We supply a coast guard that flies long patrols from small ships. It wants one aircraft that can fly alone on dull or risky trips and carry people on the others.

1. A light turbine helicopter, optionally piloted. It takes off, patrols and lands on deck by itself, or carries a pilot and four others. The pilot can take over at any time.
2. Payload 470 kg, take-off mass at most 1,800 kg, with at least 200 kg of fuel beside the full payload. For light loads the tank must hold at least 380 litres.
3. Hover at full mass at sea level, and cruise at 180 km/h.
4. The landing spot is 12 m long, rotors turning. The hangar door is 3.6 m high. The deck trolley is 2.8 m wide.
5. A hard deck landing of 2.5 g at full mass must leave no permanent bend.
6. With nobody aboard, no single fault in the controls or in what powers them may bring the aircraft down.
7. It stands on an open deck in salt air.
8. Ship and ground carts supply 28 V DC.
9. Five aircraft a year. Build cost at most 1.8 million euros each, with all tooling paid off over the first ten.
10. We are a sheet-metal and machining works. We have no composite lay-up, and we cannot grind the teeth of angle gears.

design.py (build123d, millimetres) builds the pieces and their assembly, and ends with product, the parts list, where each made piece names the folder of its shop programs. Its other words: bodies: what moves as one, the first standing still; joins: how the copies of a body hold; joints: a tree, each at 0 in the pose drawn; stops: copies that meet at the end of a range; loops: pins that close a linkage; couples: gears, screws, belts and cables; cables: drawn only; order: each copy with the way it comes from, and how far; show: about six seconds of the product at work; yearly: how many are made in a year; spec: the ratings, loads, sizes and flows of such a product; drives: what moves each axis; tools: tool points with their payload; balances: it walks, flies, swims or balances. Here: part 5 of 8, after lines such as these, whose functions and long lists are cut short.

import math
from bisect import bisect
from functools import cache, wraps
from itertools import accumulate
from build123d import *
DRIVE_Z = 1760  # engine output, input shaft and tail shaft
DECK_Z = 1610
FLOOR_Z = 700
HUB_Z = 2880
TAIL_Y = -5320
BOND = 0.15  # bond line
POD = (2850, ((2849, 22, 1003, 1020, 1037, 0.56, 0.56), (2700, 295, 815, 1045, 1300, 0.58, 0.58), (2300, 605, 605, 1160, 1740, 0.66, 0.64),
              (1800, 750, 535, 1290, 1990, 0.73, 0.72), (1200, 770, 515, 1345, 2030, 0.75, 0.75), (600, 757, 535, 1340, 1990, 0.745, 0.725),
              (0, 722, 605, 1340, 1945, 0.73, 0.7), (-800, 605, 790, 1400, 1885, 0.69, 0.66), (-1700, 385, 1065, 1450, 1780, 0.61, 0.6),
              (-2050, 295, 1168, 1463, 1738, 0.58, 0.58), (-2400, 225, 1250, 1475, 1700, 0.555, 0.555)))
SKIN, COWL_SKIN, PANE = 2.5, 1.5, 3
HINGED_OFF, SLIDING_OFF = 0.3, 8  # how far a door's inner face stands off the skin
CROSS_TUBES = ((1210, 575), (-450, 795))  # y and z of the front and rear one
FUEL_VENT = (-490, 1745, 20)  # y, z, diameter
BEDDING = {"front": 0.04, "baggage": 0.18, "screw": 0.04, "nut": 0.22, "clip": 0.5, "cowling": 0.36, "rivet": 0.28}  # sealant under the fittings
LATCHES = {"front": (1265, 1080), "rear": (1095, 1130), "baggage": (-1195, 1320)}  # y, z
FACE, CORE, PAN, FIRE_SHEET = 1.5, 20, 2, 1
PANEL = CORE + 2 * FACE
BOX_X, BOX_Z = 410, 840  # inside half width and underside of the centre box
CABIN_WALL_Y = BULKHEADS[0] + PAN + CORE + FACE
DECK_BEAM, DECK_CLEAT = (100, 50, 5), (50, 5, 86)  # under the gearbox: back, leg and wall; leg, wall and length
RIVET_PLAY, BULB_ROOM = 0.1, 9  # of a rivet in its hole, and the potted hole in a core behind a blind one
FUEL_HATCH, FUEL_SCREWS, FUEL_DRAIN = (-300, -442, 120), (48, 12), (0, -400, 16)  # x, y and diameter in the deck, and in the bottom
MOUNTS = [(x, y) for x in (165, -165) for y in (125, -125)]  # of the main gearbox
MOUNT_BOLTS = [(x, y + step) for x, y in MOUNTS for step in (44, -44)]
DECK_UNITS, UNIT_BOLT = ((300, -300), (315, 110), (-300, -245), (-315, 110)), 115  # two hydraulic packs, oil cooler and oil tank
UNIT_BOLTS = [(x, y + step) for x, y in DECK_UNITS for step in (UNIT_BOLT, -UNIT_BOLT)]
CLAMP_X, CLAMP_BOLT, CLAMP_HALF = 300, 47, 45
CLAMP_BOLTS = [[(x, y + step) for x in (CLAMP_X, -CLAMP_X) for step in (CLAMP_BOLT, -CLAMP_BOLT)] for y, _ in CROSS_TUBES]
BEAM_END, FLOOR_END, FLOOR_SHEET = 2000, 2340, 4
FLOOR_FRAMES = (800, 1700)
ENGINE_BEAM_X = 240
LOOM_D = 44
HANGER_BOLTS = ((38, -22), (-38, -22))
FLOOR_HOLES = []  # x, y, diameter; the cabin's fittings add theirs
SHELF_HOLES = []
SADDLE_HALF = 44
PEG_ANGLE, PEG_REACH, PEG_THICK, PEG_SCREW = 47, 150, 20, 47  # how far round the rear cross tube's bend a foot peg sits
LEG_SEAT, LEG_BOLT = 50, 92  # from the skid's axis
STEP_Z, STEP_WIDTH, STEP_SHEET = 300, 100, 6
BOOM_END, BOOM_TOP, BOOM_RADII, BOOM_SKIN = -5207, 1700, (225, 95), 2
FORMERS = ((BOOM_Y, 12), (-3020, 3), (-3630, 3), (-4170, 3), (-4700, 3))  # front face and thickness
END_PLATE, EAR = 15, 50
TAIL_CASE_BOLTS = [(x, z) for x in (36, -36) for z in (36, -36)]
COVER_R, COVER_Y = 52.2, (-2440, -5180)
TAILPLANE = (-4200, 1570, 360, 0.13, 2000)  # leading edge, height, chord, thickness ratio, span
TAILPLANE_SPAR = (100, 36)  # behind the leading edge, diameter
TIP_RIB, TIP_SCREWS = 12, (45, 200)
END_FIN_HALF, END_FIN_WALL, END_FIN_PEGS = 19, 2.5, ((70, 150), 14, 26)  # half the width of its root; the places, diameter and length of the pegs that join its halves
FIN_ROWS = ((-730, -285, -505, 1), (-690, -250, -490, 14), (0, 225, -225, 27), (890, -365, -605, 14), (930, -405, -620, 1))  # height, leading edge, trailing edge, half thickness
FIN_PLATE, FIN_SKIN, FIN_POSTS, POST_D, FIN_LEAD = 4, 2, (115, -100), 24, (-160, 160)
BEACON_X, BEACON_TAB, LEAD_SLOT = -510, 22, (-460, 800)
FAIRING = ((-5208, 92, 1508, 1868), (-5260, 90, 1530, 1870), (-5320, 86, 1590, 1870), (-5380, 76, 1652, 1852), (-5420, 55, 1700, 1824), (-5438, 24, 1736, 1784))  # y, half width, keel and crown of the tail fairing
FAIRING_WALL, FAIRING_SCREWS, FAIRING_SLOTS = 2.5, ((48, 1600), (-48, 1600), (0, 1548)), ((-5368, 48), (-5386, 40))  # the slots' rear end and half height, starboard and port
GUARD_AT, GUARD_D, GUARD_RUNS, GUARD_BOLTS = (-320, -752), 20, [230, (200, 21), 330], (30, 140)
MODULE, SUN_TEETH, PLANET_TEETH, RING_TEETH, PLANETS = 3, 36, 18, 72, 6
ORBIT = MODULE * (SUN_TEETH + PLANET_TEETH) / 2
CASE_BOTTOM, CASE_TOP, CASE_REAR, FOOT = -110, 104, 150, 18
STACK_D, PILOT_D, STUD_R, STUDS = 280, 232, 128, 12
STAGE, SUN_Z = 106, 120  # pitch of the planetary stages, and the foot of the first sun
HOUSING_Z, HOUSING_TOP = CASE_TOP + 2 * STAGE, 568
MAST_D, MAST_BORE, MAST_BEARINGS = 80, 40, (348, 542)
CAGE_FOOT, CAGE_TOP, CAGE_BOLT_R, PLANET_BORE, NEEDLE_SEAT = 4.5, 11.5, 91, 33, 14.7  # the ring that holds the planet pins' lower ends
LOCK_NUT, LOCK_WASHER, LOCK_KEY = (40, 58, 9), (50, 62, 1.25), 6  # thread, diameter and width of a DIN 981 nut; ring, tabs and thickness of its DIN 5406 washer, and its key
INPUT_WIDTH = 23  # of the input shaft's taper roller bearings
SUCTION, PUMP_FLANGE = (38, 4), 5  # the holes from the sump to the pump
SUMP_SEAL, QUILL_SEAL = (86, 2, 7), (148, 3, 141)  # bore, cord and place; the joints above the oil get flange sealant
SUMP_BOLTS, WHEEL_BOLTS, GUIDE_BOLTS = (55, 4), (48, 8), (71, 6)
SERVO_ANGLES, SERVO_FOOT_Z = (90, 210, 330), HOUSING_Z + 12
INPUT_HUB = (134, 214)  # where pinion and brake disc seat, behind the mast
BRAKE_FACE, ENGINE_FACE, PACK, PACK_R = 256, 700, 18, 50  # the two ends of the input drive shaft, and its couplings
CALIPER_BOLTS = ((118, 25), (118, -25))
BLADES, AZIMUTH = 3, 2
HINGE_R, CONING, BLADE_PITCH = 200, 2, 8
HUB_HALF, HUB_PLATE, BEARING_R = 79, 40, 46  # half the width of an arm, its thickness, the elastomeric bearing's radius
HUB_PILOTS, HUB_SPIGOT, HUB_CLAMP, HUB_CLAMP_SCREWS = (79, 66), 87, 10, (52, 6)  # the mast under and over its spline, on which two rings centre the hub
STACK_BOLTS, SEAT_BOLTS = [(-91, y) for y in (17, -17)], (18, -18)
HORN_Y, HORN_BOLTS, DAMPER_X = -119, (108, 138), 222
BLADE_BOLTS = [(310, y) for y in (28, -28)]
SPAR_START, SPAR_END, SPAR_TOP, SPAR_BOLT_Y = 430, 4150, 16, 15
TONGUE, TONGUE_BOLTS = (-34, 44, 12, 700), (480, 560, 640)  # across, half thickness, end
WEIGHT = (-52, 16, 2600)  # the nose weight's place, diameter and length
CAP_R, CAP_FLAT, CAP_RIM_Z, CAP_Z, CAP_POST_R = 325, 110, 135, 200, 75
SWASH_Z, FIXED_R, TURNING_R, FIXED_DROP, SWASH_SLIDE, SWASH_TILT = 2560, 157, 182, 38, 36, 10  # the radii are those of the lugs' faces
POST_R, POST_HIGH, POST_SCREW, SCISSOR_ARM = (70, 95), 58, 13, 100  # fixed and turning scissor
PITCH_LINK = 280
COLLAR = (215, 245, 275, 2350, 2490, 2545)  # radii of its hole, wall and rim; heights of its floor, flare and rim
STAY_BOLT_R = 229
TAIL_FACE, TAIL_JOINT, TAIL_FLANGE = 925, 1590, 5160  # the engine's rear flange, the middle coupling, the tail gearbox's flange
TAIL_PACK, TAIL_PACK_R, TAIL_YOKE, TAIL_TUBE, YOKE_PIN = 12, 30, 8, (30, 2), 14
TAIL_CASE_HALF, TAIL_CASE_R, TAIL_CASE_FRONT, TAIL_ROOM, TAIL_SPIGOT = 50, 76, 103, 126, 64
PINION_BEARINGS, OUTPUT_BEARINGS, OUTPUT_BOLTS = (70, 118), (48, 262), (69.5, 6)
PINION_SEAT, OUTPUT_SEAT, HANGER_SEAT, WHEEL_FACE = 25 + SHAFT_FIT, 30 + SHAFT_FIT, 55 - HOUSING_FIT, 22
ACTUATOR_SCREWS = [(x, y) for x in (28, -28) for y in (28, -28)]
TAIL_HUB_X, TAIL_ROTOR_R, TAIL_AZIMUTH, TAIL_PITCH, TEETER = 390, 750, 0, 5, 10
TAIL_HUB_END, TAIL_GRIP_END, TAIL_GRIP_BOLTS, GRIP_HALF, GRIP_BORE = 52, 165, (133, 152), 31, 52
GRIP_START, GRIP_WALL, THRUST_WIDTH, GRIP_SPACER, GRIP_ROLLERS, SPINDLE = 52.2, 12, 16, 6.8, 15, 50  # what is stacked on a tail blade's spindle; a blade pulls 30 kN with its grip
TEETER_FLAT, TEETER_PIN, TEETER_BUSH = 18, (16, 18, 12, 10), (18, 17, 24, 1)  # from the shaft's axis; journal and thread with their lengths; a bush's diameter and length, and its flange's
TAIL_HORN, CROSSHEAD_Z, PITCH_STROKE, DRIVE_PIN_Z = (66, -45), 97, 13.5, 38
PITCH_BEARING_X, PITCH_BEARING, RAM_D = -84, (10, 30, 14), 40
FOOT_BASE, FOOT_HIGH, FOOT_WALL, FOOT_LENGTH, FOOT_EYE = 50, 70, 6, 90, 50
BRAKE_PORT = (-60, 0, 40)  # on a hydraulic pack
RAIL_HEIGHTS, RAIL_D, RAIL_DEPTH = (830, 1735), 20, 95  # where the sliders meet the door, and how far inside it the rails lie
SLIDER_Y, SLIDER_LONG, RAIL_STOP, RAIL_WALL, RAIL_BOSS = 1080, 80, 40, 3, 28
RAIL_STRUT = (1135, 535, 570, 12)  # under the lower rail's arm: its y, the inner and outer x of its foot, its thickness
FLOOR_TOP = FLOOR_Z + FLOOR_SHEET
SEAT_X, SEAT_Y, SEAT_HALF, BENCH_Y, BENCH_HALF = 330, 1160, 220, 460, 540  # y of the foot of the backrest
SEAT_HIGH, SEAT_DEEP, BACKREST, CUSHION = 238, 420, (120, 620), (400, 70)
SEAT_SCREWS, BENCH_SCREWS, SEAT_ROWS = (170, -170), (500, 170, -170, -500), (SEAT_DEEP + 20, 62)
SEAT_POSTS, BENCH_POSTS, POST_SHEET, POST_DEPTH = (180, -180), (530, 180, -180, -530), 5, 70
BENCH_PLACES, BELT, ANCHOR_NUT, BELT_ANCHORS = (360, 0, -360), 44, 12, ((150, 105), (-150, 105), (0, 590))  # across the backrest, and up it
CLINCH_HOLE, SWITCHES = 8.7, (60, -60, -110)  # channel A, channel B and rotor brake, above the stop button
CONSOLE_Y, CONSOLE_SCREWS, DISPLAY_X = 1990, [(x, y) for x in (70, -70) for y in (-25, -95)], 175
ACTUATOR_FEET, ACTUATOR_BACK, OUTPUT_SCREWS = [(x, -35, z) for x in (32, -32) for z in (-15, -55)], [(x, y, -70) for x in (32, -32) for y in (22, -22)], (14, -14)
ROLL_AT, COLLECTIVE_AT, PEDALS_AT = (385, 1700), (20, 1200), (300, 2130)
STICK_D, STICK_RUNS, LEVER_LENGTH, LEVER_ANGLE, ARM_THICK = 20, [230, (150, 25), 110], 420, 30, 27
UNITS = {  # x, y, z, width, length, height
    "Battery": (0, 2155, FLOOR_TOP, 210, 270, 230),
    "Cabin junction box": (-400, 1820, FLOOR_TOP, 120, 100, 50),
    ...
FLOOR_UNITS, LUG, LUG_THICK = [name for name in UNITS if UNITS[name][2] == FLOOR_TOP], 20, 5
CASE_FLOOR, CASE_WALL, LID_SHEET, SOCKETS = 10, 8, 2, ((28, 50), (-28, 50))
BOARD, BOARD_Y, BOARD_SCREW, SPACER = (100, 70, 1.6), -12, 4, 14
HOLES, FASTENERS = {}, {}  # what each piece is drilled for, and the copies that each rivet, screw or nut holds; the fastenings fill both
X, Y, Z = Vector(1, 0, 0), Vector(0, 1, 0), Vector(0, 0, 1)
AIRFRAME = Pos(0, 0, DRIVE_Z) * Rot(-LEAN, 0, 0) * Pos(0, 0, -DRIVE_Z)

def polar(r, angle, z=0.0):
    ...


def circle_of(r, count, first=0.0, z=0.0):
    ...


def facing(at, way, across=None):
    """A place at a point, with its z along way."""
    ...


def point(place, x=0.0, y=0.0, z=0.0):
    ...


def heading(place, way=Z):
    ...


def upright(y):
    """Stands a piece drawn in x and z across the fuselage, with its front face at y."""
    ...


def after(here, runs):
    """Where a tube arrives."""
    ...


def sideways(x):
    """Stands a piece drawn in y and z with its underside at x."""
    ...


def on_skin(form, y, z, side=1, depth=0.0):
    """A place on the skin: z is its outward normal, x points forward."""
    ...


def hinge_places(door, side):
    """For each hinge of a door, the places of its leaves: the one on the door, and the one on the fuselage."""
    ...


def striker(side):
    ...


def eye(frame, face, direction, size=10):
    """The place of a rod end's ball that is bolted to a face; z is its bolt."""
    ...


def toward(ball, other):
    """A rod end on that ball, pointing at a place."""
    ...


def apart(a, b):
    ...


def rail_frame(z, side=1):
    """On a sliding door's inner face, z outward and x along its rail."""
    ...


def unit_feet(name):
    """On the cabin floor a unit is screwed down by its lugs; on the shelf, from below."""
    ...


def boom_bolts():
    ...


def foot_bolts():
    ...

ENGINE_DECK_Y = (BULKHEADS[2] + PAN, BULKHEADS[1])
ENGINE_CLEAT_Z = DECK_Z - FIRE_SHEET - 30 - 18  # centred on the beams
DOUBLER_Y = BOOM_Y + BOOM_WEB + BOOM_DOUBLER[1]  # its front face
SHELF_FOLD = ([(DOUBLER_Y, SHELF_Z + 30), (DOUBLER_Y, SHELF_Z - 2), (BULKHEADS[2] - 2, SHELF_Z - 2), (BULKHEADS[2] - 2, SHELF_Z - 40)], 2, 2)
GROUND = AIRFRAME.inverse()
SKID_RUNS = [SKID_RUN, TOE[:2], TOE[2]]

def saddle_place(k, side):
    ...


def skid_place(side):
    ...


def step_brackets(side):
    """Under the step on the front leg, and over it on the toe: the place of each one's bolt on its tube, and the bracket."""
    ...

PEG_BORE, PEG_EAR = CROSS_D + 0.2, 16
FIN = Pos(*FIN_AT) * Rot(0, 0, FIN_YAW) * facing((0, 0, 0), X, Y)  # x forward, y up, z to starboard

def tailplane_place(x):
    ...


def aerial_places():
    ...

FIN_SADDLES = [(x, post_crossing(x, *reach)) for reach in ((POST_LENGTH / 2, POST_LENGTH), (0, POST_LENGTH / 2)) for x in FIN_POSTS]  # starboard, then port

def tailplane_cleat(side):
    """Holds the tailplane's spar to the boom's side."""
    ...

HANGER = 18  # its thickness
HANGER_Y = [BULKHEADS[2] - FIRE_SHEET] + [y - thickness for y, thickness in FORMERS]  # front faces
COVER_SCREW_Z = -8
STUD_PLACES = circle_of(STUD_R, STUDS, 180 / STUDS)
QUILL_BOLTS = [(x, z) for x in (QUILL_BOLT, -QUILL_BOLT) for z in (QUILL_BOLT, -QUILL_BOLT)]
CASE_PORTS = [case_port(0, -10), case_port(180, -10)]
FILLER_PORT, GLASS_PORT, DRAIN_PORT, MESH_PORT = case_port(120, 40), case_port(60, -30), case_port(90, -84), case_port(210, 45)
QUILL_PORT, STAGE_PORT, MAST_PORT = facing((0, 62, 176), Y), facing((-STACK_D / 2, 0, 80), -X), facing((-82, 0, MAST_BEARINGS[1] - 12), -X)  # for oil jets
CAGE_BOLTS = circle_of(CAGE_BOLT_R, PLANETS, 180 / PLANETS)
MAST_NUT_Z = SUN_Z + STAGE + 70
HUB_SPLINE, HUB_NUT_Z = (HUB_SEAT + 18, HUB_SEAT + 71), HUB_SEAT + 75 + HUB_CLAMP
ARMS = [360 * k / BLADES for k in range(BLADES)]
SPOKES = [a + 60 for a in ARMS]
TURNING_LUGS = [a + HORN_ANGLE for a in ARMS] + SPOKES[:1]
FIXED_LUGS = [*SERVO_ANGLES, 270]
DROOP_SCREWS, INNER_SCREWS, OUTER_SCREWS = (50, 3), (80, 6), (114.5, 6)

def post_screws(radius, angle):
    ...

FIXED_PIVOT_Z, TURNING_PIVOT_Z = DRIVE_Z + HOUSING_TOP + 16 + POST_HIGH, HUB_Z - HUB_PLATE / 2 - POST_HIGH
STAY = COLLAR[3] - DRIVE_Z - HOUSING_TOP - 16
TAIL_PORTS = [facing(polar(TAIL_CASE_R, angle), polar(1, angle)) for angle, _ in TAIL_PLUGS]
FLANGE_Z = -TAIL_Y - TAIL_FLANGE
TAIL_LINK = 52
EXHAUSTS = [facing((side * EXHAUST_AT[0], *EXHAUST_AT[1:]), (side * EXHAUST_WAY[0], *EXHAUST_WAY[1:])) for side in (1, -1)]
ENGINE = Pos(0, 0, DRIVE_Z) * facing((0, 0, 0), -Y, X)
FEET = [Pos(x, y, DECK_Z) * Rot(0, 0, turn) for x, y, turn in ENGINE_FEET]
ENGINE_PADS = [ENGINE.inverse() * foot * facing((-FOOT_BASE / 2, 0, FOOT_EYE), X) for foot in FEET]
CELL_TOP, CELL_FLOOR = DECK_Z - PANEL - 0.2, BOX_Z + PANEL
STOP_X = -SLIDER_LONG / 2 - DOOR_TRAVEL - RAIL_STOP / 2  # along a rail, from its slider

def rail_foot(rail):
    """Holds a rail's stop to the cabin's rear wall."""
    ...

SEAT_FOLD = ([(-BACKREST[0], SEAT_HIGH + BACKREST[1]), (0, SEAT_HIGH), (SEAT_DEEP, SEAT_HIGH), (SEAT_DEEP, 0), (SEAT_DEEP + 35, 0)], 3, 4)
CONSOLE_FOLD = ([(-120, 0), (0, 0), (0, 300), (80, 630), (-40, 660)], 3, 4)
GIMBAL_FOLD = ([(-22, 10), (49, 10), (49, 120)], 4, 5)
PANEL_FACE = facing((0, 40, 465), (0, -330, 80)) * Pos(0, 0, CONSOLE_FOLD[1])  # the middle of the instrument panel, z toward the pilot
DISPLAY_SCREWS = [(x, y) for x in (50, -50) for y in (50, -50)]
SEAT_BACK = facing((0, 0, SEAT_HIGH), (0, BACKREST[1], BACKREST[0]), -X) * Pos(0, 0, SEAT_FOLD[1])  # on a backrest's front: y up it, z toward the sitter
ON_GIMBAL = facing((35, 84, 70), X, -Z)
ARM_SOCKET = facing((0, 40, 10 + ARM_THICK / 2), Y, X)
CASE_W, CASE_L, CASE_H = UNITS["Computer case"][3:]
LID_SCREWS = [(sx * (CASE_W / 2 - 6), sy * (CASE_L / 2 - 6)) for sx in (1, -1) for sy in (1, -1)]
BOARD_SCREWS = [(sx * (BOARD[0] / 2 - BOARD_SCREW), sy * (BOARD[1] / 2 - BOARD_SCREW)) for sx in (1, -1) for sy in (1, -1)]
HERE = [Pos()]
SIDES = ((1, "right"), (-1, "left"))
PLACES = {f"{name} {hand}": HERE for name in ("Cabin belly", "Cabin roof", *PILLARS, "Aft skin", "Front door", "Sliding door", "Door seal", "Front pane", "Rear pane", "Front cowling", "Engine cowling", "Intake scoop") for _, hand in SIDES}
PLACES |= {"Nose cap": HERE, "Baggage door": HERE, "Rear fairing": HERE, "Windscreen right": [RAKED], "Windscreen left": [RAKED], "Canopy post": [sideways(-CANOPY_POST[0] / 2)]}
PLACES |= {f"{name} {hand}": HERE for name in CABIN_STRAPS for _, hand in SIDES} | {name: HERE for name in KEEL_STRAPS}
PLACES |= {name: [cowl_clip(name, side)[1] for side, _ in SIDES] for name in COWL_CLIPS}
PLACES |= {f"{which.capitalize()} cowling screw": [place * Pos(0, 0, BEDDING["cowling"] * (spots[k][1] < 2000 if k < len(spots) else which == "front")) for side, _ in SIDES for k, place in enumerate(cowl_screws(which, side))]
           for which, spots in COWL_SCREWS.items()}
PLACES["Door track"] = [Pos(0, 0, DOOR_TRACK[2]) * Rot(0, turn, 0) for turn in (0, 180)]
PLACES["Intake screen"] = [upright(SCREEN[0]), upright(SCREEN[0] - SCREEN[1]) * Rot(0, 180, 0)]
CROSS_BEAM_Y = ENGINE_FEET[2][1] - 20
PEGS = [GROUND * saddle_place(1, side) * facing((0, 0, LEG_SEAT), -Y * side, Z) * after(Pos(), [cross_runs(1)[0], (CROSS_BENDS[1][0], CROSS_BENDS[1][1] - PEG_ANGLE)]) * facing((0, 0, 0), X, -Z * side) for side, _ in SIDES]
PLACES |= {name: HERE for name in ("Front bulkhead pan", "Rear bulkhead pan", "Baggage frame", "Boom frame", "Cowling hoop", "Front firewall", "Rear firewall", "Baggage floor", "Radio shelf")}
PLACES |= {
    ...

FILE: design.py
    "Beam cleat": [Pos(side * (CLAMP_X + 20), CABIN_WALL_Y, FLOOR_Z - 45) * Rot(0, 0, 90 * (side < 0)) for side, _ in SIDES]
    + [Pos(side * (ENGINE_BEAM_X - 20), y, ENGINE_CLEAT_Z) * Rot(0, 0, turn) for side, turns in ((1, (90, 180)), (-1, (0, -90))) for y, turn in zip(ENGINE_DECK_Y, turns)]
    + [Pos(side * (ENGINE_BEAM_X - 20), CROSS_BEAM_Y, ENGINE_CLEAT_Z) * Rot(0, 0, turn) for side, turn in ((1, 180), (-1, -90))]
    + [Pos(side * (CLAMP_X + 20), y + 1.5, FLOOR_Z - 45) * Rot(0, 0, 90 * (side < 0)) for y in FLOOR_FRAMES for side, _ in SIDES],
    "Front cross tube": [GROUND * saddle_place(0, 1) * facing((0, 0, LEG_SEAT), -Y, Z)],
    "Rear cross tube": [GROUND * saddle_place(1, 1) * facing((0, 0, LEG_SEAT), -Y, Z)],
    "Skid saddle": [GROUND * saddle_place(k, side) for side, _ in SIDES for k in (0, 1)],
    "Saddle bolt": [GROUND * saddle_place(k, side) * facing((0, SADDLE_HALF, LEG_BOLT), Y) for side, _ in SIDES for k in (0, 1)],
    "Saddle nut": [GROUND * saddle_place(k, side) * facing((0, -SADDLE_HALF, LEG_BOLT), -Y) for side, _ in SIDES for k in (0, 1)],
    "Skid": [GROUND * skid_place(1)],
    "Skid left": [GROUND * skid_place(-1)],
    **{name: [GROUND * step_brackets(side)[k][1] for side, _ in SIDES] for k, name in enumerate(("Leg bracket", "Toe bracket"))},
    "Skid cap": [GROUND * skid_place(side) * end for side, _ in SIDES for end in (facing((0, 0, 0), -X), after(Pos(), SKID_RUNS) * facing((0, 0, 0), X))],
    "Step": [GROUND * Pos(0, 0, STEP_Z) * Rot(0, turn, 0) for turn in (0, 180)],
    "Foot peg": PEGS,
    "Peg cap": [peg * Rot(0, 0, 180) for peg in PEGS],
    "Peg screw": [peg * facing((-PEG_EAR, side * PEG_SCREW, 0), -X) for peg in PEGS for side in (1, -1)],
    "Tube clamp": [Pos(side * CLAMP_X, y, z) * Rot(turn, 0, 0) * Pos(0, 0, -CLAMP_HALF) for turn in (180, 0) for y, z in CROSS_TUBES for side, _ in SIDES],
    "Clamp bolt": [facing((x, y, z - CLAMP_HALF), -Z) for bolts, (_, z) in zip(CLAMP_BOLTS, CROSS_TUBES) for x, y in bolts],
    "Clamp nut": [Pos(x, y, FLOOR_Z - 77) for x, y in CLAMP_BOLTS[0]],
}

GUARD = FIN * Pos(*GUARD_AT, FIN_PLATE / 2 + GUARD_D / 2) * Rot(0, 0, 180)
TIP_X = TAILPLANE[4] / 2
END_FINS = [facing((side * (TIP_X + TIP_RIB + END_FIN_HALF), *TAILPLANE[:2]), X, Z) for side, _ in SIDES]
TIP_OUT = TIP_X + TIP_RIB + 2 * END_FIN_HALF
SADDLE_NAMES = [f"Fin saddle {letter}" for letter in "ABCD"]

PLACES |= {
    "Boom right": HERE,
    "Boom left": HERE,
    "Boom crown strap": HERE,
    "Boom keel strap": HERE,
    "Tailplane cleat": [tailplane_cleat(side)[1] for side, _ in SIDES],
    **{name: [upright(y)] for name, (y, _) in zip(("Boom ring", "Boom former A", "Boom former B", "Boom former C", "Boom former D"), FORMERS)},
    "Boom end plate": [upright(BOOM_END + END_PLATE)],
    "Boom bolt": [facing((x, DOUBLER_Y, z), Y) for x, z in boom_bolts()],
    **{name: [place] for name, (_, place) in zip(SADDLE_NAMES, FIN_SADDLES)},
    "Shaft cover": [Pos(0, 0, DRIVE_Z) * Rot(0, 0, 90)],
    "Cover screw": [facing((side * (COVER_R + 1), y - HANGER / 2, DRIVE_Z + COVER_SCREW_Z), X * side) for y in HANGER_Y[2:] for side, _ in SIDES],
    "Tailplane": [tailplane_place(-TIP_X)],
    "Tailplane spar": [tailplane_place(-TIP_X) * Pos(TAILPLANE_SPAR[0], 0)],
    "Tailplane rib": [tailplane_place(TIP_X), tailplane_place(-TIP_X - TIP_RIB)],
    "End fin": END_FINS,
    "Lower end fin": [fin * Pos(-BOND, 0) * Rot(0, 180, 0) for fin in END_FINS],
    "End fin screw": [facing((side * TIP_OUT, TAILPLANE[0] - back, TAILPLANE[1]), X * side) for side, _ in SIDES for back in TIP_SCREWS],
    "Position light": [facing((side * TIP_OUT, TAILPLANE[0] - TAILPLANE_SPAR[0], TAILPLANE[1]), X * side) for side, _ in SIDES],
    "Fin plate": [FIN * Pos(0, 0, -FIN_PLATE / 2)],
    "Fin skin right": [FIN],
    "Fin skin left": [FIN * Rot(0, 180, 0)],
    "Fin post": [FIN * Pos(x, 0, FIN_PLATE / 2) for x in FIN_POSTS],
    "Fin bolt": [FIN * facing((x, 0, -FIN_PLATE / 2), -Z) for x in FIN_POSTS],
    "Tail guard": [GUARD],
    "Guard bolt": [GUARD * facing((s, 0, -GUARD_D / 2 - FIN_PLATE), -Z) for s in GUARD_BOLTS],
    "Guard nut": [GUARD * Pos(s, 0, GUARD_D / 2) for s in GUARD_BOLTS],
    "Guard plug": [GUARD * facing((0, 0, 0), X)],
    "Guard shoe": [GUARD * after(Pos(), GUARD_RUNS) * facing((-35, 0, 0), X)],
    "Beacon": [FIN * facing((BEACON_X, FIN_ROWS[-1][0] + 2, 0), Y, X)],
    "Tail fairing": HERE,
    "Tail light": [facing((0, FAIRING[-1][0], DRIVE_Z), -Y)],
    "Tail light nut": [facing((0, FAIRING[-1][0] + FAIRING_WALL, DRIVE_Z), Y)],
    "Satellite antenna": aerial_places()[:2],
    "Link radome": aerial_places()[2:],
}

GEARBOX = Pos(0, 0, DRIVE_Z)
INPUT = GEARBOX * facing((0, 0, 0), -Y, X)  # z runs aft along the input shaft
STAGE_AT = [GEARBOX * Pos(0, 0, SUN_Z + k * STAGE) for k in (0, 1)]
PLANET_AT = [stage * Pos(p) for stage in STAGE_AT for p in circle_of(ORBIT, PLANETS)]
LOCK_SEATS = [INPUT * facing((0, 0, INPUT_HUB[0] - 42), -Z, Y), INPUT * facing((0, 0, BRAKE_FACE), Z, Y), *[stage * Pos(0, 0, 42) for stage in STAGE_AT]]  # x points away from the keyway
JETS = [GEARBOX * MESH_PORT, INPUT * QUILL_PORT, *[stage * STAGE_PORT for stage in STAGE_AT], GEARBOX * MAST_PORT]
MAIN_PACKS = [INPUT * Pos(0, 0, BRAKE_FACE), INPUT * facing((0, 0, ENGINE_FACE), -Z)]  # z toward the drive shaft


def twin(name, places):
    return {name + " inner": places, name + " outer": places}


PLACES |= {name: [GEARBOX] for name in ("Gear case", "Sump cover", "Bevel shaft", "Mast", "Mast housing")}
PLACES |= {
    "Lock washer": LOCK_SEATS,
    "Input nut": [seat * Pos(0, 0, LOCK_WASHER[2]) for seat in LOCK_SEATS[:2]],
    "Sun nut": [seat * Pos(0, 0, LOCK_WASHER[2]) for seat in LOCK_SEATS[2:]],
    "Mast nut": [GEARBOX * facing((0, 0, MAST_NUT_Z), -Z)],
    "Hub nut": [GEARBOX * Pos(0, 0, HUB_NUT_Z)],
    "Bevel wheel": [GEARBOX * Rot(0, 0, 90)],
    "Wheel bolt": [GEARBOX * facing(p, -Z) for p in circle_of(*WHEEL_BOLTS, z=58)],
    "Sump screw": [GEARBOX * facing(p, -Z) for p in circle_of(*SUMP_BOLTS, 45, CASE_BOTTOM - 8 - PUMP_FLANGE)],
    "Sump O-ring": [GEARBOX * Pos(0, 0, CASE_BOTTOM + z) for z in (SUMP_SEAL[2], -8 - 0.4 * SUMP_SEAL[1])],  # on the cover's spigot, and under it in the pump
    "Quill O-ring": [INPUT * Pos(0, 0, QUILL_SEAL[2])],
    "Oil jet": JETS,
    **twin("Sump bearing", [GEARBOX * Pos(0, 0, CASE_BOTTOM + 4)]),
    "Oil pump": [GEARBOX * Pos(0, 0, CASE_BOTTOM - 8)],
    "Oil pump rotor": [GEARBOX * Pos(0, 0, CASE_BOTTOM - 23.9)],
    "Bevel pinion": [INPUT * Rot(0, 0, 90)],
    "Input shaft": [INPUT * Pos(0, 0, sum(INPUT_HUB) / 2) * Rot(0, 0, 90)],
    "Input quill": [INPUT],
    **twin("Input bearing", [INPUT * Pos(0, 0, INPUT_HUB[0]), INPUT * Pos(0, 0, INPUT_HUB[1] - INPUT_WIDTH)]),
    "Input seal": [INPUT * Pos(0, 0, INPUT_HUB[1] + 3)],
    "Brake disc": [INPUT],
    "Quill bolt": [INPUT * Pos(x, z, CASE_REAR + 12) for x, z in QUILL_BOLTS if x < 0],
    "Bracket bolt": [INPUT * Pos(x, z, CASE_REAR + 20) for x, z in QUILL_BOLTS if x > 0],
    "Caliper bracket": [INPUT * Pos(0, 0, CASE_REAR + 12)],
    "Brake caliper": [INPUT],
    "Caliper bolt": [INPUT * Pos(x, z, CASE_REAR + 32) for x, z in CALIPER_BOLTS],
    "Bearing wall": STAGE_AT,
    **twin("Wall bearing", [stage * Pos(0, 0, -18) for stage in STAGE_AT]),
    "Wall circlip": [stage * Pos(0, 0, -21.05) for stage in STAGE_AT],
    "Ring gear": STAGE_AT,
    "Sun gear": STAGE_AT,
    "Planet gear": [place * Rot(0, 0, 180 / PLANET_TEETH + 360 * k / PLANETS) for k, place in enumerate(PLANET_AT)],
    "Needle bearing": [place * Pos(0, 0, z) for place in PLANET_AT for z in (NEEDLE_SEAT + 0.1, NEEDLE_SEAT + 20.1)],
    "Planet cage": STAGE_AT,
    "Cage bolt": [stage * Pos(p + Z * 73) for stage in STAGE_AT for p in CAGE_BOLTS],
    "Planet pin": PLANET_AT,
    "First carrier": STAGE_AT[:1],
    "Mast carrier": STAGE_AT[1:],
    **twin("Mast bearing", [GEARBOX * Pos(0, 0, z) for z in MAST_BEARINGS]),
    "Mast circlip": [GEARBOX * Pos(0, 0, MAST_BEARINGS[0] - 4.05)],
    "Stack stud": [GEARBOX * Pos(p.X, p.Y, CASE_TOP + 254) for p in STUD_PLACES],
    "Stack nut": [GEARBOX * Pos(p.X, p.Y, HOUSING_Z + 24) for p in STUD_PLACES],
    "Gearbox sensor": [GEARBOX * port for port in CASE_PORTS],
    "Gearbox mount": [Pos(x, y, DECK_Z) for x, y in MOUNTS],
    "Mount bolt": [Pos(x, y, DECK_Z + 5) for x, y in MOUNT_BOLTS],
    "Mount nut": [facing((x, y, DECK_Z - PANEL - DECK_BEAM[2]), -Z) for x, y in MOUNT_BOLTS],
    "Foot bolt": [GEARBOX * Pos(x, y, CASE_BOTTOM + FOOT) for x, y in MOUNTS],
    "Main coupling": MAIN_PACKS,
    "Drive yoke": [pack * Pos(0, 0, PACK) for pack in MAIN_PACKS],
    "Drive tube": [MAIN_PACKS[0] * Pos(0, 0, PACK + 12)],
    "Yoke bolt": [pack * Pos(p) for pack in MAIN_PACKS for p in circle_of(PACK_R, 2, 0, PACK + 12)],
    "Coupling bolt": [pack * Pos(p) for pack in MAIN_PACKS for p in circle_of(PACK_R, 2, 90, PACK)],
}

HUB, SWASH = Pos(0, 0, HUB_Z) * Rot(0, 0, AZIMUTH), Pos(0, 0, SWASH_Z)
TURNING = SWASH * Rot(0, 0, AZIMUTH)
HINGES_AT = [HUB * Rot(0, 0, a) * Pos(HINGE_R, 0) for a in ARMS]
GRIPS = [hinge * Rot(0, -CONING, 0) * Rot(-BLADE_PITCH, 0, 0) for hinge in HINGES_AT]
FIXED_BALLS = [eye(SWASH, polar(FIXED_R, a, -FIXED_DROP), polar(1, a)) for a in FIXED_LUGS]
TURNING_BALLS = [eye(TURNING, polar(TURNING_R, a), polar(1, a)) for a in TURNING_LUGS]
LINKS = list(zip(TURNING_BALLS, (eye(grip, (0, HORN_Y, 0), -Y) for grip in GRIPS)))
DAMPERS = [(eye(hinge, (0, HUB_HALF, 0), Y), eye(grip, (DAMPER_X, HUB_HALF, 0), Y)) for hinge, grip in zip(HINGES_AT, GRIPS)]
SERVOS = [(eye(GEARBOX, polar(STACK_D / 2, a, SERVO_FOOT_Z), polar(1, a)), ball) for a, ball in zip(SERVO_ANGLES, FIXED_BALLS)]
POSTS = [Rot(0, 0, FIXED_LUGS[3]) * Pos(POST_R[0], 0, FIXED_PIVOT_Z - POST_HIGH), HUB * Rot(0, 0, SPOKES[0]) * Pos(POST_R[1], 0, -HUB_PLATE / 2) * Rot(180, 0, 0)]
SCISSORS = [post * Pos(0, 0, POST_HIGH) for post in POSTS]
KNEES = [pivot * Pos(SCISSOR_ARM, 0) for pivot in SCISSORS]
ENDS = [end for a, b in LINKS + DAMPERS + SERVOS for end in ((a, b), (b, a))] + list(zip((FIXED_BALLS[3], TURNING_BALLS[3]), KNEES))  # each ball, and what its rod end points at
DAMPER_OUTER = [2 * BLADES + 2 * k + 1 for k in range(BLADES)]


def on_grips(*places):
    return [grip * place for grip in GRIPS for place in places]


PLACES |= {name: GRIPS for name in ("Blade bearing stack", "Blade grip", "Pitch horn", "Blade root", "Blade spar", "Blade skin", "Blade core")}
PLACES |= {
    "Rotor hub": [HUB],
    "Hub clamp ring": [HUB],
    "Droop ring": [HUB],
    "Droop screw": [HUB * facing(p, -Z) for p in circle_of(*DROOP_SCREWS, z=-66)] + [HUB * Pos(p) for p in circle_of(*HUB_CLAMP_SCREWS, z=25 + HUB_CLAMP)],
    "Blade bearing seat": HINGES_AT,
    "Seat bolt": [hinge * facing((32, y, 0), X) for hinge in HINGES_AT for y in SEAT_BOLTS],
    "Grip bolt": on_grips(*[Pos(x, y, 68) for x, y in STACK_BOLTS]),
    "Grip nut": on_grips(*[facing((x, y, -68), -Z) for x, y in STACK_BOLTS]),
    "Horn bolt": on_grips(*[facing((x, -55, 0), -Y) for x in HORN_BOLTS]),
    "Blade bolt": on_grips(*[Pos(x, y, 36) for x, y in BLADE_BOLTS]),
    "Blade nut": on_grips(*[facing((x, y, -36), -Z) for x, y in BLADE_BOLTS]),
    "Spar bolt": on_grips(*[Pos(x, SPAR_BOLT_Y, SPAR_TOP) for x in TONGUE_BOLTS]),
    "Spar nut": on_grips(*[facing((x, SPAR_BOLT_Y, -SPAR_TOP), -Z) for x in TONGUE_BOLTS]),
    "Blade weight": on_grips(facing((SPAR_END, WEIGHT[0], 0), -X)),
    "Damper standoff": on_grips(facing((DAMPER_X, 35, 0), Y)),
    "Damper case": [toward(a, b) for a, b in DAMPERS],
    "Damper rod": [toward(b, a) for a, b in DAMPERS],
    "Pitch link": [toward(a, b) * Pos(0, 0, (apart(a, b) - PITCH_LINK) / 2) for a, b in LINKS],
    "Servo case": [toward(a, b) for a, b in SERVOS],
    "Servo ram": [toward(b, a) for a, b in SERVOS],
    "Rod end": [toward(a, b) for a, b in ENDS],
    "Rod end ball": [a for a, _ in ENDS],
    "Rod end nut": [toward(a, b) * Pos(0, 0, ((apart(a, b) - PITCH_LINK) / 2 if k < 2 * BLADES else 30) - 5) for k, (a, b) in enumerate(ENDS)],
    "Ball bolt": [a * Pos(0, 0, 13) for k, (a, _) in enumerate(ENDS) if k not in DAMPER_OUTER],
    "Damper bolt": [b * Pos(0, 0, 13) for _, b in DAMPERS],
    "Cap post": [HUB * Pos(polar(CAP_POST_R, a, HUB_PLATE / 2)) for a in SPOKES],
    "Post bolt": [HUB * facing(polar(CAP_POST_R, a, -HUB_PLATE / 2), -Z) for a in SPOKES],
    "Hub cap": [HUB * Pos(0, 0, CAP_Z - 2) * Rot(180, 0, 0)],
    "Hub cap screw": [HUB * Pos(polar(CAP_POST_R, a, CAP_Z)) for a in SPOKES],
    "Swash guide": [GEARBOX],
    "Mast seal": [GEARBOX * Pos(0, 0, HOUSING_TOP - 1)],
    "Guide bolt": [GEARBOX * Pos(p + Z * STAY * (k % 2 == 0)) for k, p in enumerate(circle_of(*GUIDE_BOLTS, z=HOUSING_TOP + 16))],
    "Guide circlip": [SWASH * Pos(0, 0, 42.5 + SWASH_SLIDE + 0.05)],
    "Swash ball": [SWASH],
    "Swash socket": [SWASH],
    "Fixed ring": [SWASH],
    "Turning ring": [TURNING],
    **twin("Swash bearing", [SWASH * Pos(0, 0, 5.5)]),
    "Inner clamp ring": [SWASH * Pos(0, 0, 27.5)],
    "Outer clamp ring": [TURNING * Pos(0, 0, 27.5)],
    "Clamp ring screw": [frame * Pos(p) for frame, screws in ((SWASH, INNER_SCREWS), (TURNING, OUTER_SCREWS)) for p in circle_of(*screws, z=32.5)],
    "Scissor post": POSTS,
    "Fixed post screw": [POSTS[0] * facing(p - Z * 9, -Z) for p in post_screws(0, 0)],
    "Turning post screw": [POSTS[1] * facing(p - Z * HUB_PLATE, -Z) for p in post_screws(0, 0)],
    "Scissor arm": SCISSORS,
    "Fixed scissor link": KNEES[:1],
    "Turning scissor link": KNEES[1:],
    "Scissor pin": [pivot * facing((x, 15, 0), Y) for pivot in SCISSORS for x in (0, SCISSOR_ARM)],
    "Scissor nut": [pivot * facing((x, -15, 0), -Y) for pivot in SCISSORS for x in (0, SCISSOR_ARM)],
    "Collar stay": [Pos(0, 0, COLLAR[3] - STAY) * Rot(0, 0, a) for a in ARMS],
    "Mast collar": [Pos(0, 0, COLLAR[3])],
    "Collar screw": [Pos(p) for p in circle_of(STAY_BOLT_R, 3, z=COLLAR[3] + 1.5)],
}

TAIL_PACKS = [INPUT * Pos(0, 0, TAIL_FACE), INPUT * facing((0, 0, TAIL_JOINT + TAIL_PACK), -Z), INPUT * facing((0, 0, TAIL_FLANGE), -Z, Y)]  # z toward the yoke that is screwed to each
TAIL_YOKES = [TAIL_PACKS[0] * Pos(0, 0, TAIL_PACK), TAIL_PACKS[1] * Pos(0, 0, TAIL_PACK), TAIL_PACKS[1] * facing((0, 0, 0), -Z, Y), TAIL_PACKS[2] * Pos(0, 0, TAIL_PACK)]
HANGERS = [upright(y) * Pos(0, DRIVE_Z) for y in HANGER_Y]
EAR_THICKNESS = [FIRE_SHEET] + [thickness for _, thickness in FORMERS]
TAIL_INPUT, TAIL_OUTPUT = facing((0, TAIL_Y, DRIVE_Z), Y, X), facing((0, TAIL_Y, DRIVE_Z), X, Y)
TAIL_SHAFT = TAIL_OUTPUT * Rot(0, 0, 90 + TAIL_AZIMUTH)
TAIL_HUB = TAIL_SHAFT * Pos(0, 0, TAIL_HUB_X)
OIL_PLUGS = ("Filler plug", "Level glass", "Drain plug")
TAIL_ARMS = [TAIL_HUB * Rot(0, 0, a) for a in (0, 180)]
TAIL_GRIPS = [arm * Rot(-TAIL_PITCH, 0, 0) for arm in TAIL_ARMS]
TAIL_LINKS = [(eye(arm, (*TAIL_HORN, CROSSHEAD_Z), -Y, 6), eye(grip, (*TAIL_HORN, 0), -Y, 6)) for arm, grip in zip(TAIL_ARMS, TAIL_GRIPS)]
THRUST_X = GRIP_START + GRIP_WALL
ROLLERS_X = THRUST_X + THRUST_WIDTH + GRIP_SPACER
TAIL_ENDS = [end for a, b in TAIL_LINKS for end in ((a, b), (b, a))]
TAIL_BLADE_PIECES = ("Tail blade spar", "Tail blade core", "Tail blade skin")
PLACES |= {name: [TAIL_OUTPUT] for name in ("Tail gear case", "Output housing", "Pitch actuator", "Pitch ram")}
PLACES |= {name: [TAIL_SHAFT] for name in ("Tail rotor shaft", "Tail wheel", "Output spacer", "Pitch rod")}
PLACES |= {name: [TAIL_INPUT] for name in ("Tail quill", "Tail pinion", "Pinion spacer", "Tail flange")}
PLACES |= {
    "Tail coupling": TAIL_PACKS,
    "Tail yoke": TAIL_YOKES,
    "Yoke pin": [end * facing((0, -18, TAIL_YOKE + YOKE_PIN), Y) for end in TAIL_YOKES],
    "Short tail shaft": [TAIL_YOKES[0] * Pos(0, 0, TAIL_YOKE)],
    "Long tail shaft": [TAIL_YOKES[2] * Pos(0, 0, TAIL_YOKE)],
    "Tail yoke bolt": [pack * Pos(p) for pack in TAIL_PACKS for p in circle_of(TAIL_PACK_R, 2, 0, TAIL_PACK + TAIL_YOKE)],
    "Tail coupling bolt": [pack * Pos(p) for pack in TAIL_PACKS[::2] for p in circle_of(TAIL_PACK_R, 2, 90, TAIL_PACK)],
    "Shaft joint bolt": [TAIL_PACKS[1] * Pos(p) for p in circle_of(TAIL_PACK_R, 2, 90, TAIL_PACK)],
    "Shaft joint nut": [TAIL_PACKS[1] * facing(p, -Z) for p in circle_of(TAIL_PACK_R, 2, 90, -TAIL_YOKE)],
    "Shaft hanger": HANGERS,
    **twin("Hanger bearing", [hanger * Pos(0, 0, HANGER - 13) for hanger in HANGERS]),
    "Hanger bolt": [hanger * facing((x, z, -ear), -Z) for hanger, ear in zip(HANGERS, EAR_THICKNESS) for x, z in HANGER_BOLTS],
    **twin("Pinion bearing", [TAIL_INPUT * Pos(0, 0, z) for z in PINION_BEARINGS]),
    "Pinion seal": [TAIL_INPUT * Pos(0, 0, PINION_BEARINGS[1] + 15)],
    "Pinion nut": [TAIL_INPUT * Pos(0, 0, FLANGE_Z)],
    "Tail case bolt": [TAIL_INPUT * Pos(x, y, TAIL_CASE_FRONT + 10 + END_PLATE) for x, y in TAIL_CASE_BOLTS],
    **twin("Output bearing", [TAIL_SHAFT * Pos(0, 0, z) for z in OUTPUT_BEARINGS]),
    "Output seal": [TAIL_OUTPUT * Pos(0, 0, OUTPUT_BEARINGS[1] + 14)],
    "Wheel nut": [TAIL_SHAFT * Pos(0, 0, WHEEL_FACE - 11)],
    "Output screw": [TAIL_OUTPUT * Pos(p) for p in circle_of(*OUTPUT_BOLTS, 30, TAIL_CASE_HALF + 10)],
    "Rod bush": [TAIL_SHAFT * Pos(0, 0, z) for z in (9, TAIL_HUB_X + 57)],
    "Rod seal": [TAIL_OUTPUT * Pos(0, 0, -TAIL_CASE_HALF)],
    "Drive pin": [TAIL_HUB * facing((0, -14, DRIVE_PIN_Z), Y)],
    **twin("Pitch bearing", [TAIL_SHAFT * Pos(0, 0, PITCH_BEARING_X)]),
    "Pitch rod nut": [TAIL_SHAFT * facing((0, 0, PITCH_BEARING_X), -Z)],
    "Pitch circlip": [TAIL_OUTPUT * Pos(0, 0, PITCH_BEARING_X + PITCH_BEARING[2] + 0.05)],
    **{name: [GEARBOX * main, TAIL_OUTPUT * tail] for name, main, tail in zip(OIL_PLUGS, (FILLER_PORT, GLASS_PORT, DRAIN_PORT), TAIL_PORTS)},
    "Actuator screw": [TAIL_OUTPUT * facing((x, y, -TAIL_CASE_HALF - 6), -Z) for x, y in ACTUATOR_SCREWS],
    "Teeter hub": [TAIL_HUB],
    "Teeter pin": [arm * facing((0, TEETER_FLAT + TEETER_PIN[1], 0), Y) for arm in TAIL_ARMS],
    "Teeter bush": [arm * facing((0, TEETER_FLAT + 0.05, 0), Y) for arm in TAIL_ARMS],
    "Tail grip": TAIL_GRIPS,
    "Grip needle cup": [arm * sideways(GRIP_START) for arm in TAIL_ARMS],
    "Thrust bearing outer": [arm * sideways(THRUST_X) for arm in TAIL_ARMS],
    "Thrust bearing inner": [arm * sideways(THRUST_X + THRUST_WIDTH - 4.25) for arm in TAIL_ARMS],
    "Grip spacer": [arm * sideways(THRUST_X + THRUST_WIDTH) for arm in TAIL_ARMS],
    **twin("Grip bearing", [arm * sideways(ROLLERS_X) for arm in TAIL_ARMS]),
    "Grip screw": [arm * sideways(TAIL_HUB_END + SPINDLE) for arm in TAIL_ARMS],
    "Root cheek": [grip * Rot(turn, 0, 0) for grip in TAIL_GRIPS for turn in (0, 180)],
    **{name: [grip * Rot(180, 0, 0) for grip in TAIL_GRIPS] for name in TAIL_BLADE_PIECES},
    "Tail blade bolt": [grip * Pos(x, 0, GRIP_HALF) for grip in TAIL_GRIPS for x in TAIL_GRIP_BOLTS],
    "Tail blade nut": [grip * facing((x, 0, -GRIP_HALF), -Z) for grip in TAIL_GRIPS for x in TAIL_GRIP_BOLTS],
    "Crosshead": [TAIL_HUB * Pos(0, 0, CROSSHEAD_Z)],
    "Crosshead nut": [TAIL_HUB * Pos(0, 0, CROSSHEAD_Z + 7)],
    "Tail pitch link": [toward(a, b) * Pos(0, 0, (apart(a, b) - TAIL_LINK) / 2) for a, b in TAIL_LINKS],
    "Small rod end": [toward(a, b) for a, b in TAIL_ENDS],
    "Small rod end ball": [a for a, _ in TAIL_ENDS],
    "Small rod end nut": [toward(a, b) * Pos(0, 0, (apart(a, b) - TAIL_LINK) / 2 - 3) for a, b in TAIL_ENDS],
    "Small ball bolt": [a * Pos(0, 0, 8) for a, _ in TAIL_ENDS],
}

PLACES |= {
    "Engine": [ENGINE],
    "Engine output": [ENGINE],
    "Engine foot": [foot * facing((-FOOT_BASE / 2, FOOT_LENGTH / 2, 0), -Y, X) for foot in FEET],
    "Engine bolt": [ENGINE * pad * Pos(0, 0, FOOT_WALL) for pad in ENGINE_PADS],
    "Deck bolt": [Pos(p.X, p.Y, DECK_Z + FOOT_WALL) for p in foot_bolts()],
    "Deck nut": [facing((p.X, p.Y, DECK_Z - FIRE_SHEET - 3), -Z) for p in foot_bolts()],
    "Exhaust stub": EXHAUSTS,
    "Exhaust clamp": [outlet * Pos(0, 0, -6) for outlet in EXHAUSTS],
    "Fuel cell": HERE,
    "Fuel filler": HERE,
    "Fuel access plate": [Pos(*FUEL_HATCH[:2], CELL_TOP)],
    "Fuel drain": [facing((*FUEL_DRAIN[:2], BOX_Z), -Z, Y)],
    "Fuel vent": [on_skin(POD, *FUEL_VENT[:2], -1, -BEDDING["screw"])],
    "Hydraulic pack": [Pos(*unit, DECK_Z) for unit in DECK_UNITS[:2]],
    "Brake valve": [Pos(*DECK_UNITS[0], DECK_Z) * facing(BRAKE_PORT, -X)],
    "Oil cooler": [Pos(*DECK_UNITS[2], DECK_Z)],
    "Oil tank": [Pos(*DECK_UNITS[3], DECK_Z)],
    "Deck unit bolt": [Pos(x, y, DECK_Z + 5) for x, y in UNIT_BOLTS],
}

HINGED = [("front", 1, "Front door right"), ("front", -1, "Front door left"), ("baggage", -1, "Baggage door")]
LEAVES = [pair for which, side, _ in HINGED for pair in hinge_places(which, side)]
CAM_LATCHES = [on_skin(POD, *LATCHES[which], side, -HINGED_OFF) * Rot(0, 0, 180) for which, side, _ in HINGED]
HOOK_LATCHES = [on_skin(POD, *LATCHES["rear"], side, -SLIDING_OFF) for side, _ in SIDES]
RAILS = [rail_frame(z, side) * Pos(0, 0, -RAIL_DEPTH) for side, _ in SIDES for z in RAIL_HEIGHTS]
PLACES |= {
    "Hinge leaf": [moving for moving, _ in LEAVES],
    "Hinge clevis": [fixed for _, fixed in LEAVES],
    "Hinge screw": [leaf * Pos(0, 0, 3) for pair in LEAVES for leaf in pair],
    "Hinge nut": [leaf * facing((0, 0, -SKIN - BEDDING["nut"]), -Z) for pair in LEAVES for leaf in pair],
    "Latch body": CAM_LATCHES,
    "Latch cam": CAM_LATCHES,
    "Hook body": HOOK_LATCHES,
    "Latch hook": HOOK_LATCHES,
    "Striker screw": [striker(side) for side, _ in SIDES],
    "Striker nut": [striker(side) * facing((0, 0, -SKIN - BEDDING["nut"] / 2), -Z) for side, _ in SIDES],
    "Lower slider": [rail * Rot(90, 0, 0) for rail in RAILS[::2]],
    "Upper slider": [rail * Rot(90, 0, 0) for rail in RAILS[1::2]],
    "Lower rail arm": [rail * Pos(SLIDER_LONG, 0) * Rot(90, 0, 0) for rail in RAILS[::2]],
    "Upper rail arm": [rail * Pos(SLIDER_LONG, 0) * Rot(90, 0, 0) for rail in RAILS[1::2]],
    "Door rail": [rail * facing((1.5 * SLIDER_LONG, 0, 0), -X) for rail in RAILS],
    "Rail strut": [upright(RAIL_STRUT[0] + RAIL_STRUT[3]), upright(RAIL_STRUT[0]) * Rot(0, 180, 0)],
    "Rail foot": [rail_foot(rail)[1] for rail in RAILS],
    "Rail stop": [rail * sideways(STOP_X - RAIL_STOP / 2) for rail in RAILS],
}

SEATS, BENCH = [Pos(side * SEAT_X, SEAT_Y, FLOOR_TOP) for side, _ in SIDES], Pos(0, BENCH_Y, FLOOR_TOP)
CONSOLE = Pos(0, CONSOLE_Y, FLOOR_TOP)
DISPLAYS = [CONSOLE * PANEL_FACE * Pos(side * DISPLAY_X, 0) for side, _ in SIDES]
ROLL = facing((*ROLL_AT, FLOOR_TOP + 35), Y, -X)
ACTUATORS = [ROLL, ROLL * ON_GIMBAL, facing((*COLLECTIVE_AT, FLOOR_TOP + 35), X, Y), Pos(*PEDALS_AT, FLOOR_TOP + 70)]  # roll, pitch, collective, yaw
OUTPUTS = [place * Rot(0, 0, (LEVER_ANGLE - 90) * (k == 2)) for k, place in enumerate(ACTUATORS)]
STICK, LEVER = OUTPUTS[1] * ARM_SOCKET * facing((0, 0, 0), Y, Z), OUTPUTS[2] * ARM_SOCKET
COMPUTER = Pos(*UNITS["Computer case"][:3])
BOARDS = [COMPUTER * Pos(0, BOARD_Y, CASE_FLOOR + SPACER + k * (SPACER + BOARD[2])) for k in range(4)]
SOCKET_PLACES = [COMPUTER * facing((x, CASE_L / 2, z), Y) for x, z in SOCKETS]
THROUGH_FLOOR = [point(seat, x, y) for seat, screws in ((SEATS[0], SEAT_SCREWS), (SEATS[1], SEAT_SCREWS), (BENCH, BENCH_SCREWS)) for x in screws for y in SEAT_ROWS]
CONSOLE_FEET = [point(CONSOLE, x, y) for x, y in CONSOLE_SCREWS]
UNIT_SCREWS = [point(place, *foot) for place, feet in ((ROLL, ACTUATOR_FEET), (ACTUATORS[2], ACTUATOR_FEET), (ACTUATORS[3], ACTUATOR_BACK)) for foot in feet]
UNIT_SCREWS += [Vector(*UNITS[name][:3]) + foot for name in UNITS if name not in FLOOR_UNITS for foot in unit_feet(name)]
LUG_FEET = [Vector(*UNITS[name][:3]) + foot for name in FLOOR_UNITS for foot in unit_feet(name)]
HARNESSES = [seat * SEAT_BACK for seat in SEATS] + [BENCH * SEAT_BACK * Pos(x, 0) for x in BENCH_PLACES]
SWITCH_PLACES = [CONSOLE * PANEL_FACE * Pos(0, y) for y in SWITCHES]
CABLE_HOLES = ((-200, 1820), (150, 1900), (178, 670))
FLOOR_HOLES += [(p.X, p.Y, CLINCH_HOLE) for p in THROUGH_FLOOR + CONSOLE_FEET + LUG_FEET] + [(p.X, p.Y, 6.6) for p in UNIT_SCREWS if p.Y > 0] + [(x, y, LOOM_D) for x, y in CABLE_HOLES]
SHELF_HOLES += [(p.X, p.Y, 6.6) for p in UNIT_SCREWS if p.Y < 0]


def cushions(seat, half):
    lean = math.degrees(math.atan2(*BACKREST))
    middles = (Pos(0, SEAT_DEEP - CUSHION[0] / 2 + 10), Rot(lean - 90, 0, 0) * Pos(0, -340))
    return [seat * Pos(0, 0, SEAT_HIGH) * middle * Pos(0, 0, SEAT_FOLD[1] + CUSHION[1] / 2) * sideways(-half) for middle in middles]


PLACES |= {name: [Pos(*sizes[:3])] for name, sizes in UNITS.items()}

PLACES |= {
    "Seat shell": SEATS,
    "Seat leg": SEATS,
    "Bench shell": [BENCH],
    "Bench leg": [BENCH],
    "Seat cushion": [place for seat in SEATS for place in cushions(seat, SEAT_HALF)],
    "Bench cushion": cushions(BENCH, BENCH_HALF),
    "Floor screw": [Pos(p + Z * SEAT_FOLD[1]) for p in THROUGH_FLOOR] + [Pos(p + Z * CONSOLE_FOLD[1]) for p in CONSOLE_FEET] + [Pos(p + Z * LUG_THICK) for p in LUG_FEET],
    "Floor nut": [facing(p - Z * FLOOR_SHEET, -Z) for p in THROUGH_FLOOR + CONSOLE_FEET + LUG_FEET],
    "Seat post": [seat * sideways(x - POST_SHEET / 2) for seat, posts in ((SEATS[0], SEAT_POSTS), (SEATS[1], SEAT_POSTS), (BENCH, BENCH_POSTS)) for x in posts],
    "Seat harness": HARNESSES,
    "Harness bolt": [harness * facing((x, up, -SEAT_FOLD[1]), -Z) for harness in HARNESSES for x, up in BELT_ANCHORS],
    "Guarded switch": SWITCH_PLACES,
    "Unit screw": [facing(p - Z * (FLOOR_SHEET if p.Y > 0 else SHELF_FOLD[1]), -Z) for p in UNIT_SCREWS],
    "Instrument console": [CONSOLE],
    "Flight display": DISPLAYS,
    "Display screw": [display * facing((x, y, -CONSOLE_FOLD[1]), -Z) for display in DISPLAYS for x, y in DISPLAY_SCREWS],
    "Stop button": [CONSOLE * PANEL_FACE],
    "Stop button nut": [switch * facing((0, 0, -CONSOLE_FOLD[1]), -Z) for switch in [CONSOLE * PANEL_FACE] + SWITCH_PLACES],
    "Control actuator": ACTUATORS,
    "Actuator output": OUTPUTS,
    "Gimbal bracket": [ROLL],
    "Gimbal screw": [ACTUATORS[1] * facing(Vector(foot) - Y * GIMBAL_FOLD[1], -Y) for foot in ACTUATOR_FEET],
    "Bracket screw": [output * Pos(0, y, 14) for output in OUTPUTS[::3] for y in OUTPUT_SCREWS],
    "Control arm": OUTPUTS[1:3],
    "Arm screw": [output * Pos(0, y, 10 + ARM_THICK) for output in OUTPUTS[1:3] for y in OUTPUT_SCREWS],
    "Arm pin": [output * ARM_SOCKET * facing((-16, 0, 20), X) for output in OUTPUTS[1:3]],
    "Cyclic stick": [STICK],
    "Collective lever": [LEVER],
    "Control grip": [STICK * after(Pos(), STICK_RUNS) * facing((0, 0, 0), X), LEVER * Pos(0, 0, LEVER_LENGTH)],
    "Pedal bar": OUTPUTS[3:],
    "Computer lid": [COMPUTER * Pos(0, 0, CASE_H)],
    "Lid screw": [COMPUTER * Pos(x, y, CASE_H + LID_SHEET) for x, y in LID_SCREWS] + [Pos(*FUEL_HATCH[:2], CELL_TOP + 4) * Pos(p) for p in circle_of(*FUEL_SCREWS)],
    "Computer socket": SOCKET_PLACES,
    "Socket nut": [place * facing((0, 0, -CASE_WALL), -Z) for place in SOCKET_PLACES],
    "Power board": BOARDS[:1],
    "Processor board": BOARDS[1:],
    "Board spacer": [board * Pos(x, y, -SPACER) for board in BOARDS for x, y in BOARD_SCREWS],
    "Board screw": [BOARDS[-1] * Pos(x, y, BOARD[2]) for x, y in BOARD_SCREWS],
}


STOCK = {  # a standard part that serves in several places stands once in the parts list; here are its uses
    "Lock nut M6": ("Guard nut", "Step nut", "Tailplane nut", "Beacon nut", "Scissor nut", "Shaft joint nut", "Hinge nut", "Striker nut"),
    "Lock nut M8": ("Saddle nut", "Skid nut", "Leg nut", "Toe nut", "Tail blade nut", "Deck nut"),
    "Lock nut M10": ("Clamp nut", "Mount nut", "Stack nut", "Spar nut", "Crosshead nut", "Pitch rod nut"),
    "Thin nut M10": ("Rod end nut", "Tail light nut"),
    "Thin nut M22": ("Wheel nut", "Stop button nut", "Socket nut"),
    "Shaft nut M40": ("Input nut", "Sun nut"),
    "Shaft nut M65": ("Mast nut", "Hub nut"),
    "Clinch nut M6": ("Floor nut", "Anchor nut"),
    "Screw M5x14": ("Clamp ring screw", "Actuator screw"),
    "Screw M5x40": ("Rail screw", "Rail bolt"),
    "Screw M6x12": ("Unit screw", "Display screw", "Gimbal screw", "Bracket screw"),
    "Screw M6x20": ("Hanger bolt", "Output screw", "Tail coupling bolt", "Fairing screw"),
    "Screw M6x25": ("Droop screw", "Fixed post screw", "Sump screw", "Beacon bolt"),
    "Bolt M6x30": ("Peg screw", "Shaft joint bolt"),
    "Bolt M6x35": ("Guard bolt", "Arm screw"),
    "Bolt M8x25": ("Boom bolt", "Deck bolt"),
    "Bolt M8x100": ("Saddle bolt", "Leg bolt", "Toe bolt"),
    "Bolt M10x25": ("Wheel bolt", "Yoke bolt", "Fin bolt", "Deck unit bolt"),
    "Bolt M10x30": ("Quill bolt", "Coupling bolt"),
    "Bolt M10x35": ("Bracket bolt", "Cage bolt"),
    "Bolt M10x50": ("Mount bolt", "Spar bolt"),
    "Button screw M5x16": ("Boom screw", "Stem screw", "Strut screw"),
    "Button screw M6x16": ("Floor screw", "Hinge screw", "Step bolt", "Aerial screw", "Radome screw"),
    "Button screw M8x16": ("Hub cap screw", "Harness bolt"),
    "Cowling screw": ("Front cowling screw", "Engine cowling screw", "Rear cowling screw"),
}


def placed(name, piece):
    return [AIRFRAME * place * piece for use in STOCK.get(name, [name]) for place in PLACES[use]]


# Fastenings: the rivets and screws, and the holes that they need in the pieces they hold
def note_holes(places, d, depth, *copies):
    for name, _, number in (copy.rpartition("-") for copy in copies):
        holes = HOLES.setdefault(name.lower().replace(" ", "_"), [])
        for place in (PLACES[name][int(number) - 1].inverse() * place for place in places):
            same = lambda other: (point(other) - point(place)).length < 30 and (point(other) - point(place)).cross(heading(place)).length < 0.05 and heading(other).cross(heading(place)).length < 0.01
            if not any(size == d and same(other) for other, size, _ in holes):
                holes.append((place, d, depth))


def fasten(name, places, *copies):
    for place in places:
        PLACES.setdefault(name, []).append(place)
        FASTENERS[f"{name}-{len(PLACES[name])}"] = copies


def rivet_name(blind, d, grip):
    return f"{'Blind rivet' if blind else 'Rivet'} {d:g}x{grip:g}"


RIVETS = {rivet_name(*kind): kind for kind in (*((True, 4, grip) for grip in (3, 3.6, 4, 4.5, 5.2, 7)), (True, 4.8, 6.5), (True, 4.8, 7), (False, 4, 6), (False, 4, 14), (False, 5, 15))}  # blind, diameter and grip
WAY_IN = {}  # how far a bolt or screw travels


def rivet(places, grip, *copies, d=4, blind=False, core=None):
    """The shortest stock rivet that takes the grip."""
    blind, d, most = min((kind for kind in RIVETS.values() if kind[1] == d and kind[2] > grip - 0.01 and kind[0] >= bool(blind or core)), key=lambda kind: kind[2])
    fasten(rivet_name(blind, d, most), places, *copies, *[core] * bool(core))
    note_holes(places, round(d + RIVET_PLAY, 1), grip + 1, *copies)
    if core:
        note_holes(places, BULB_ROOM, grip + CORE + 1, core)


def bolt(name, places, size, grip, *copies):
    """A bolt through the copies, and its nut."""
    WAY_IN[name + " bolt"] = round(grip + 2.5 * size)
    fasten(name + " bolt", places, *copies)
    fasten(name + " nut", [place * facing((0, 0, -grip), -Z) for place in places], *copies)
    note_holes(places, round(1.06 * size, 1), grip + 1, *copies)
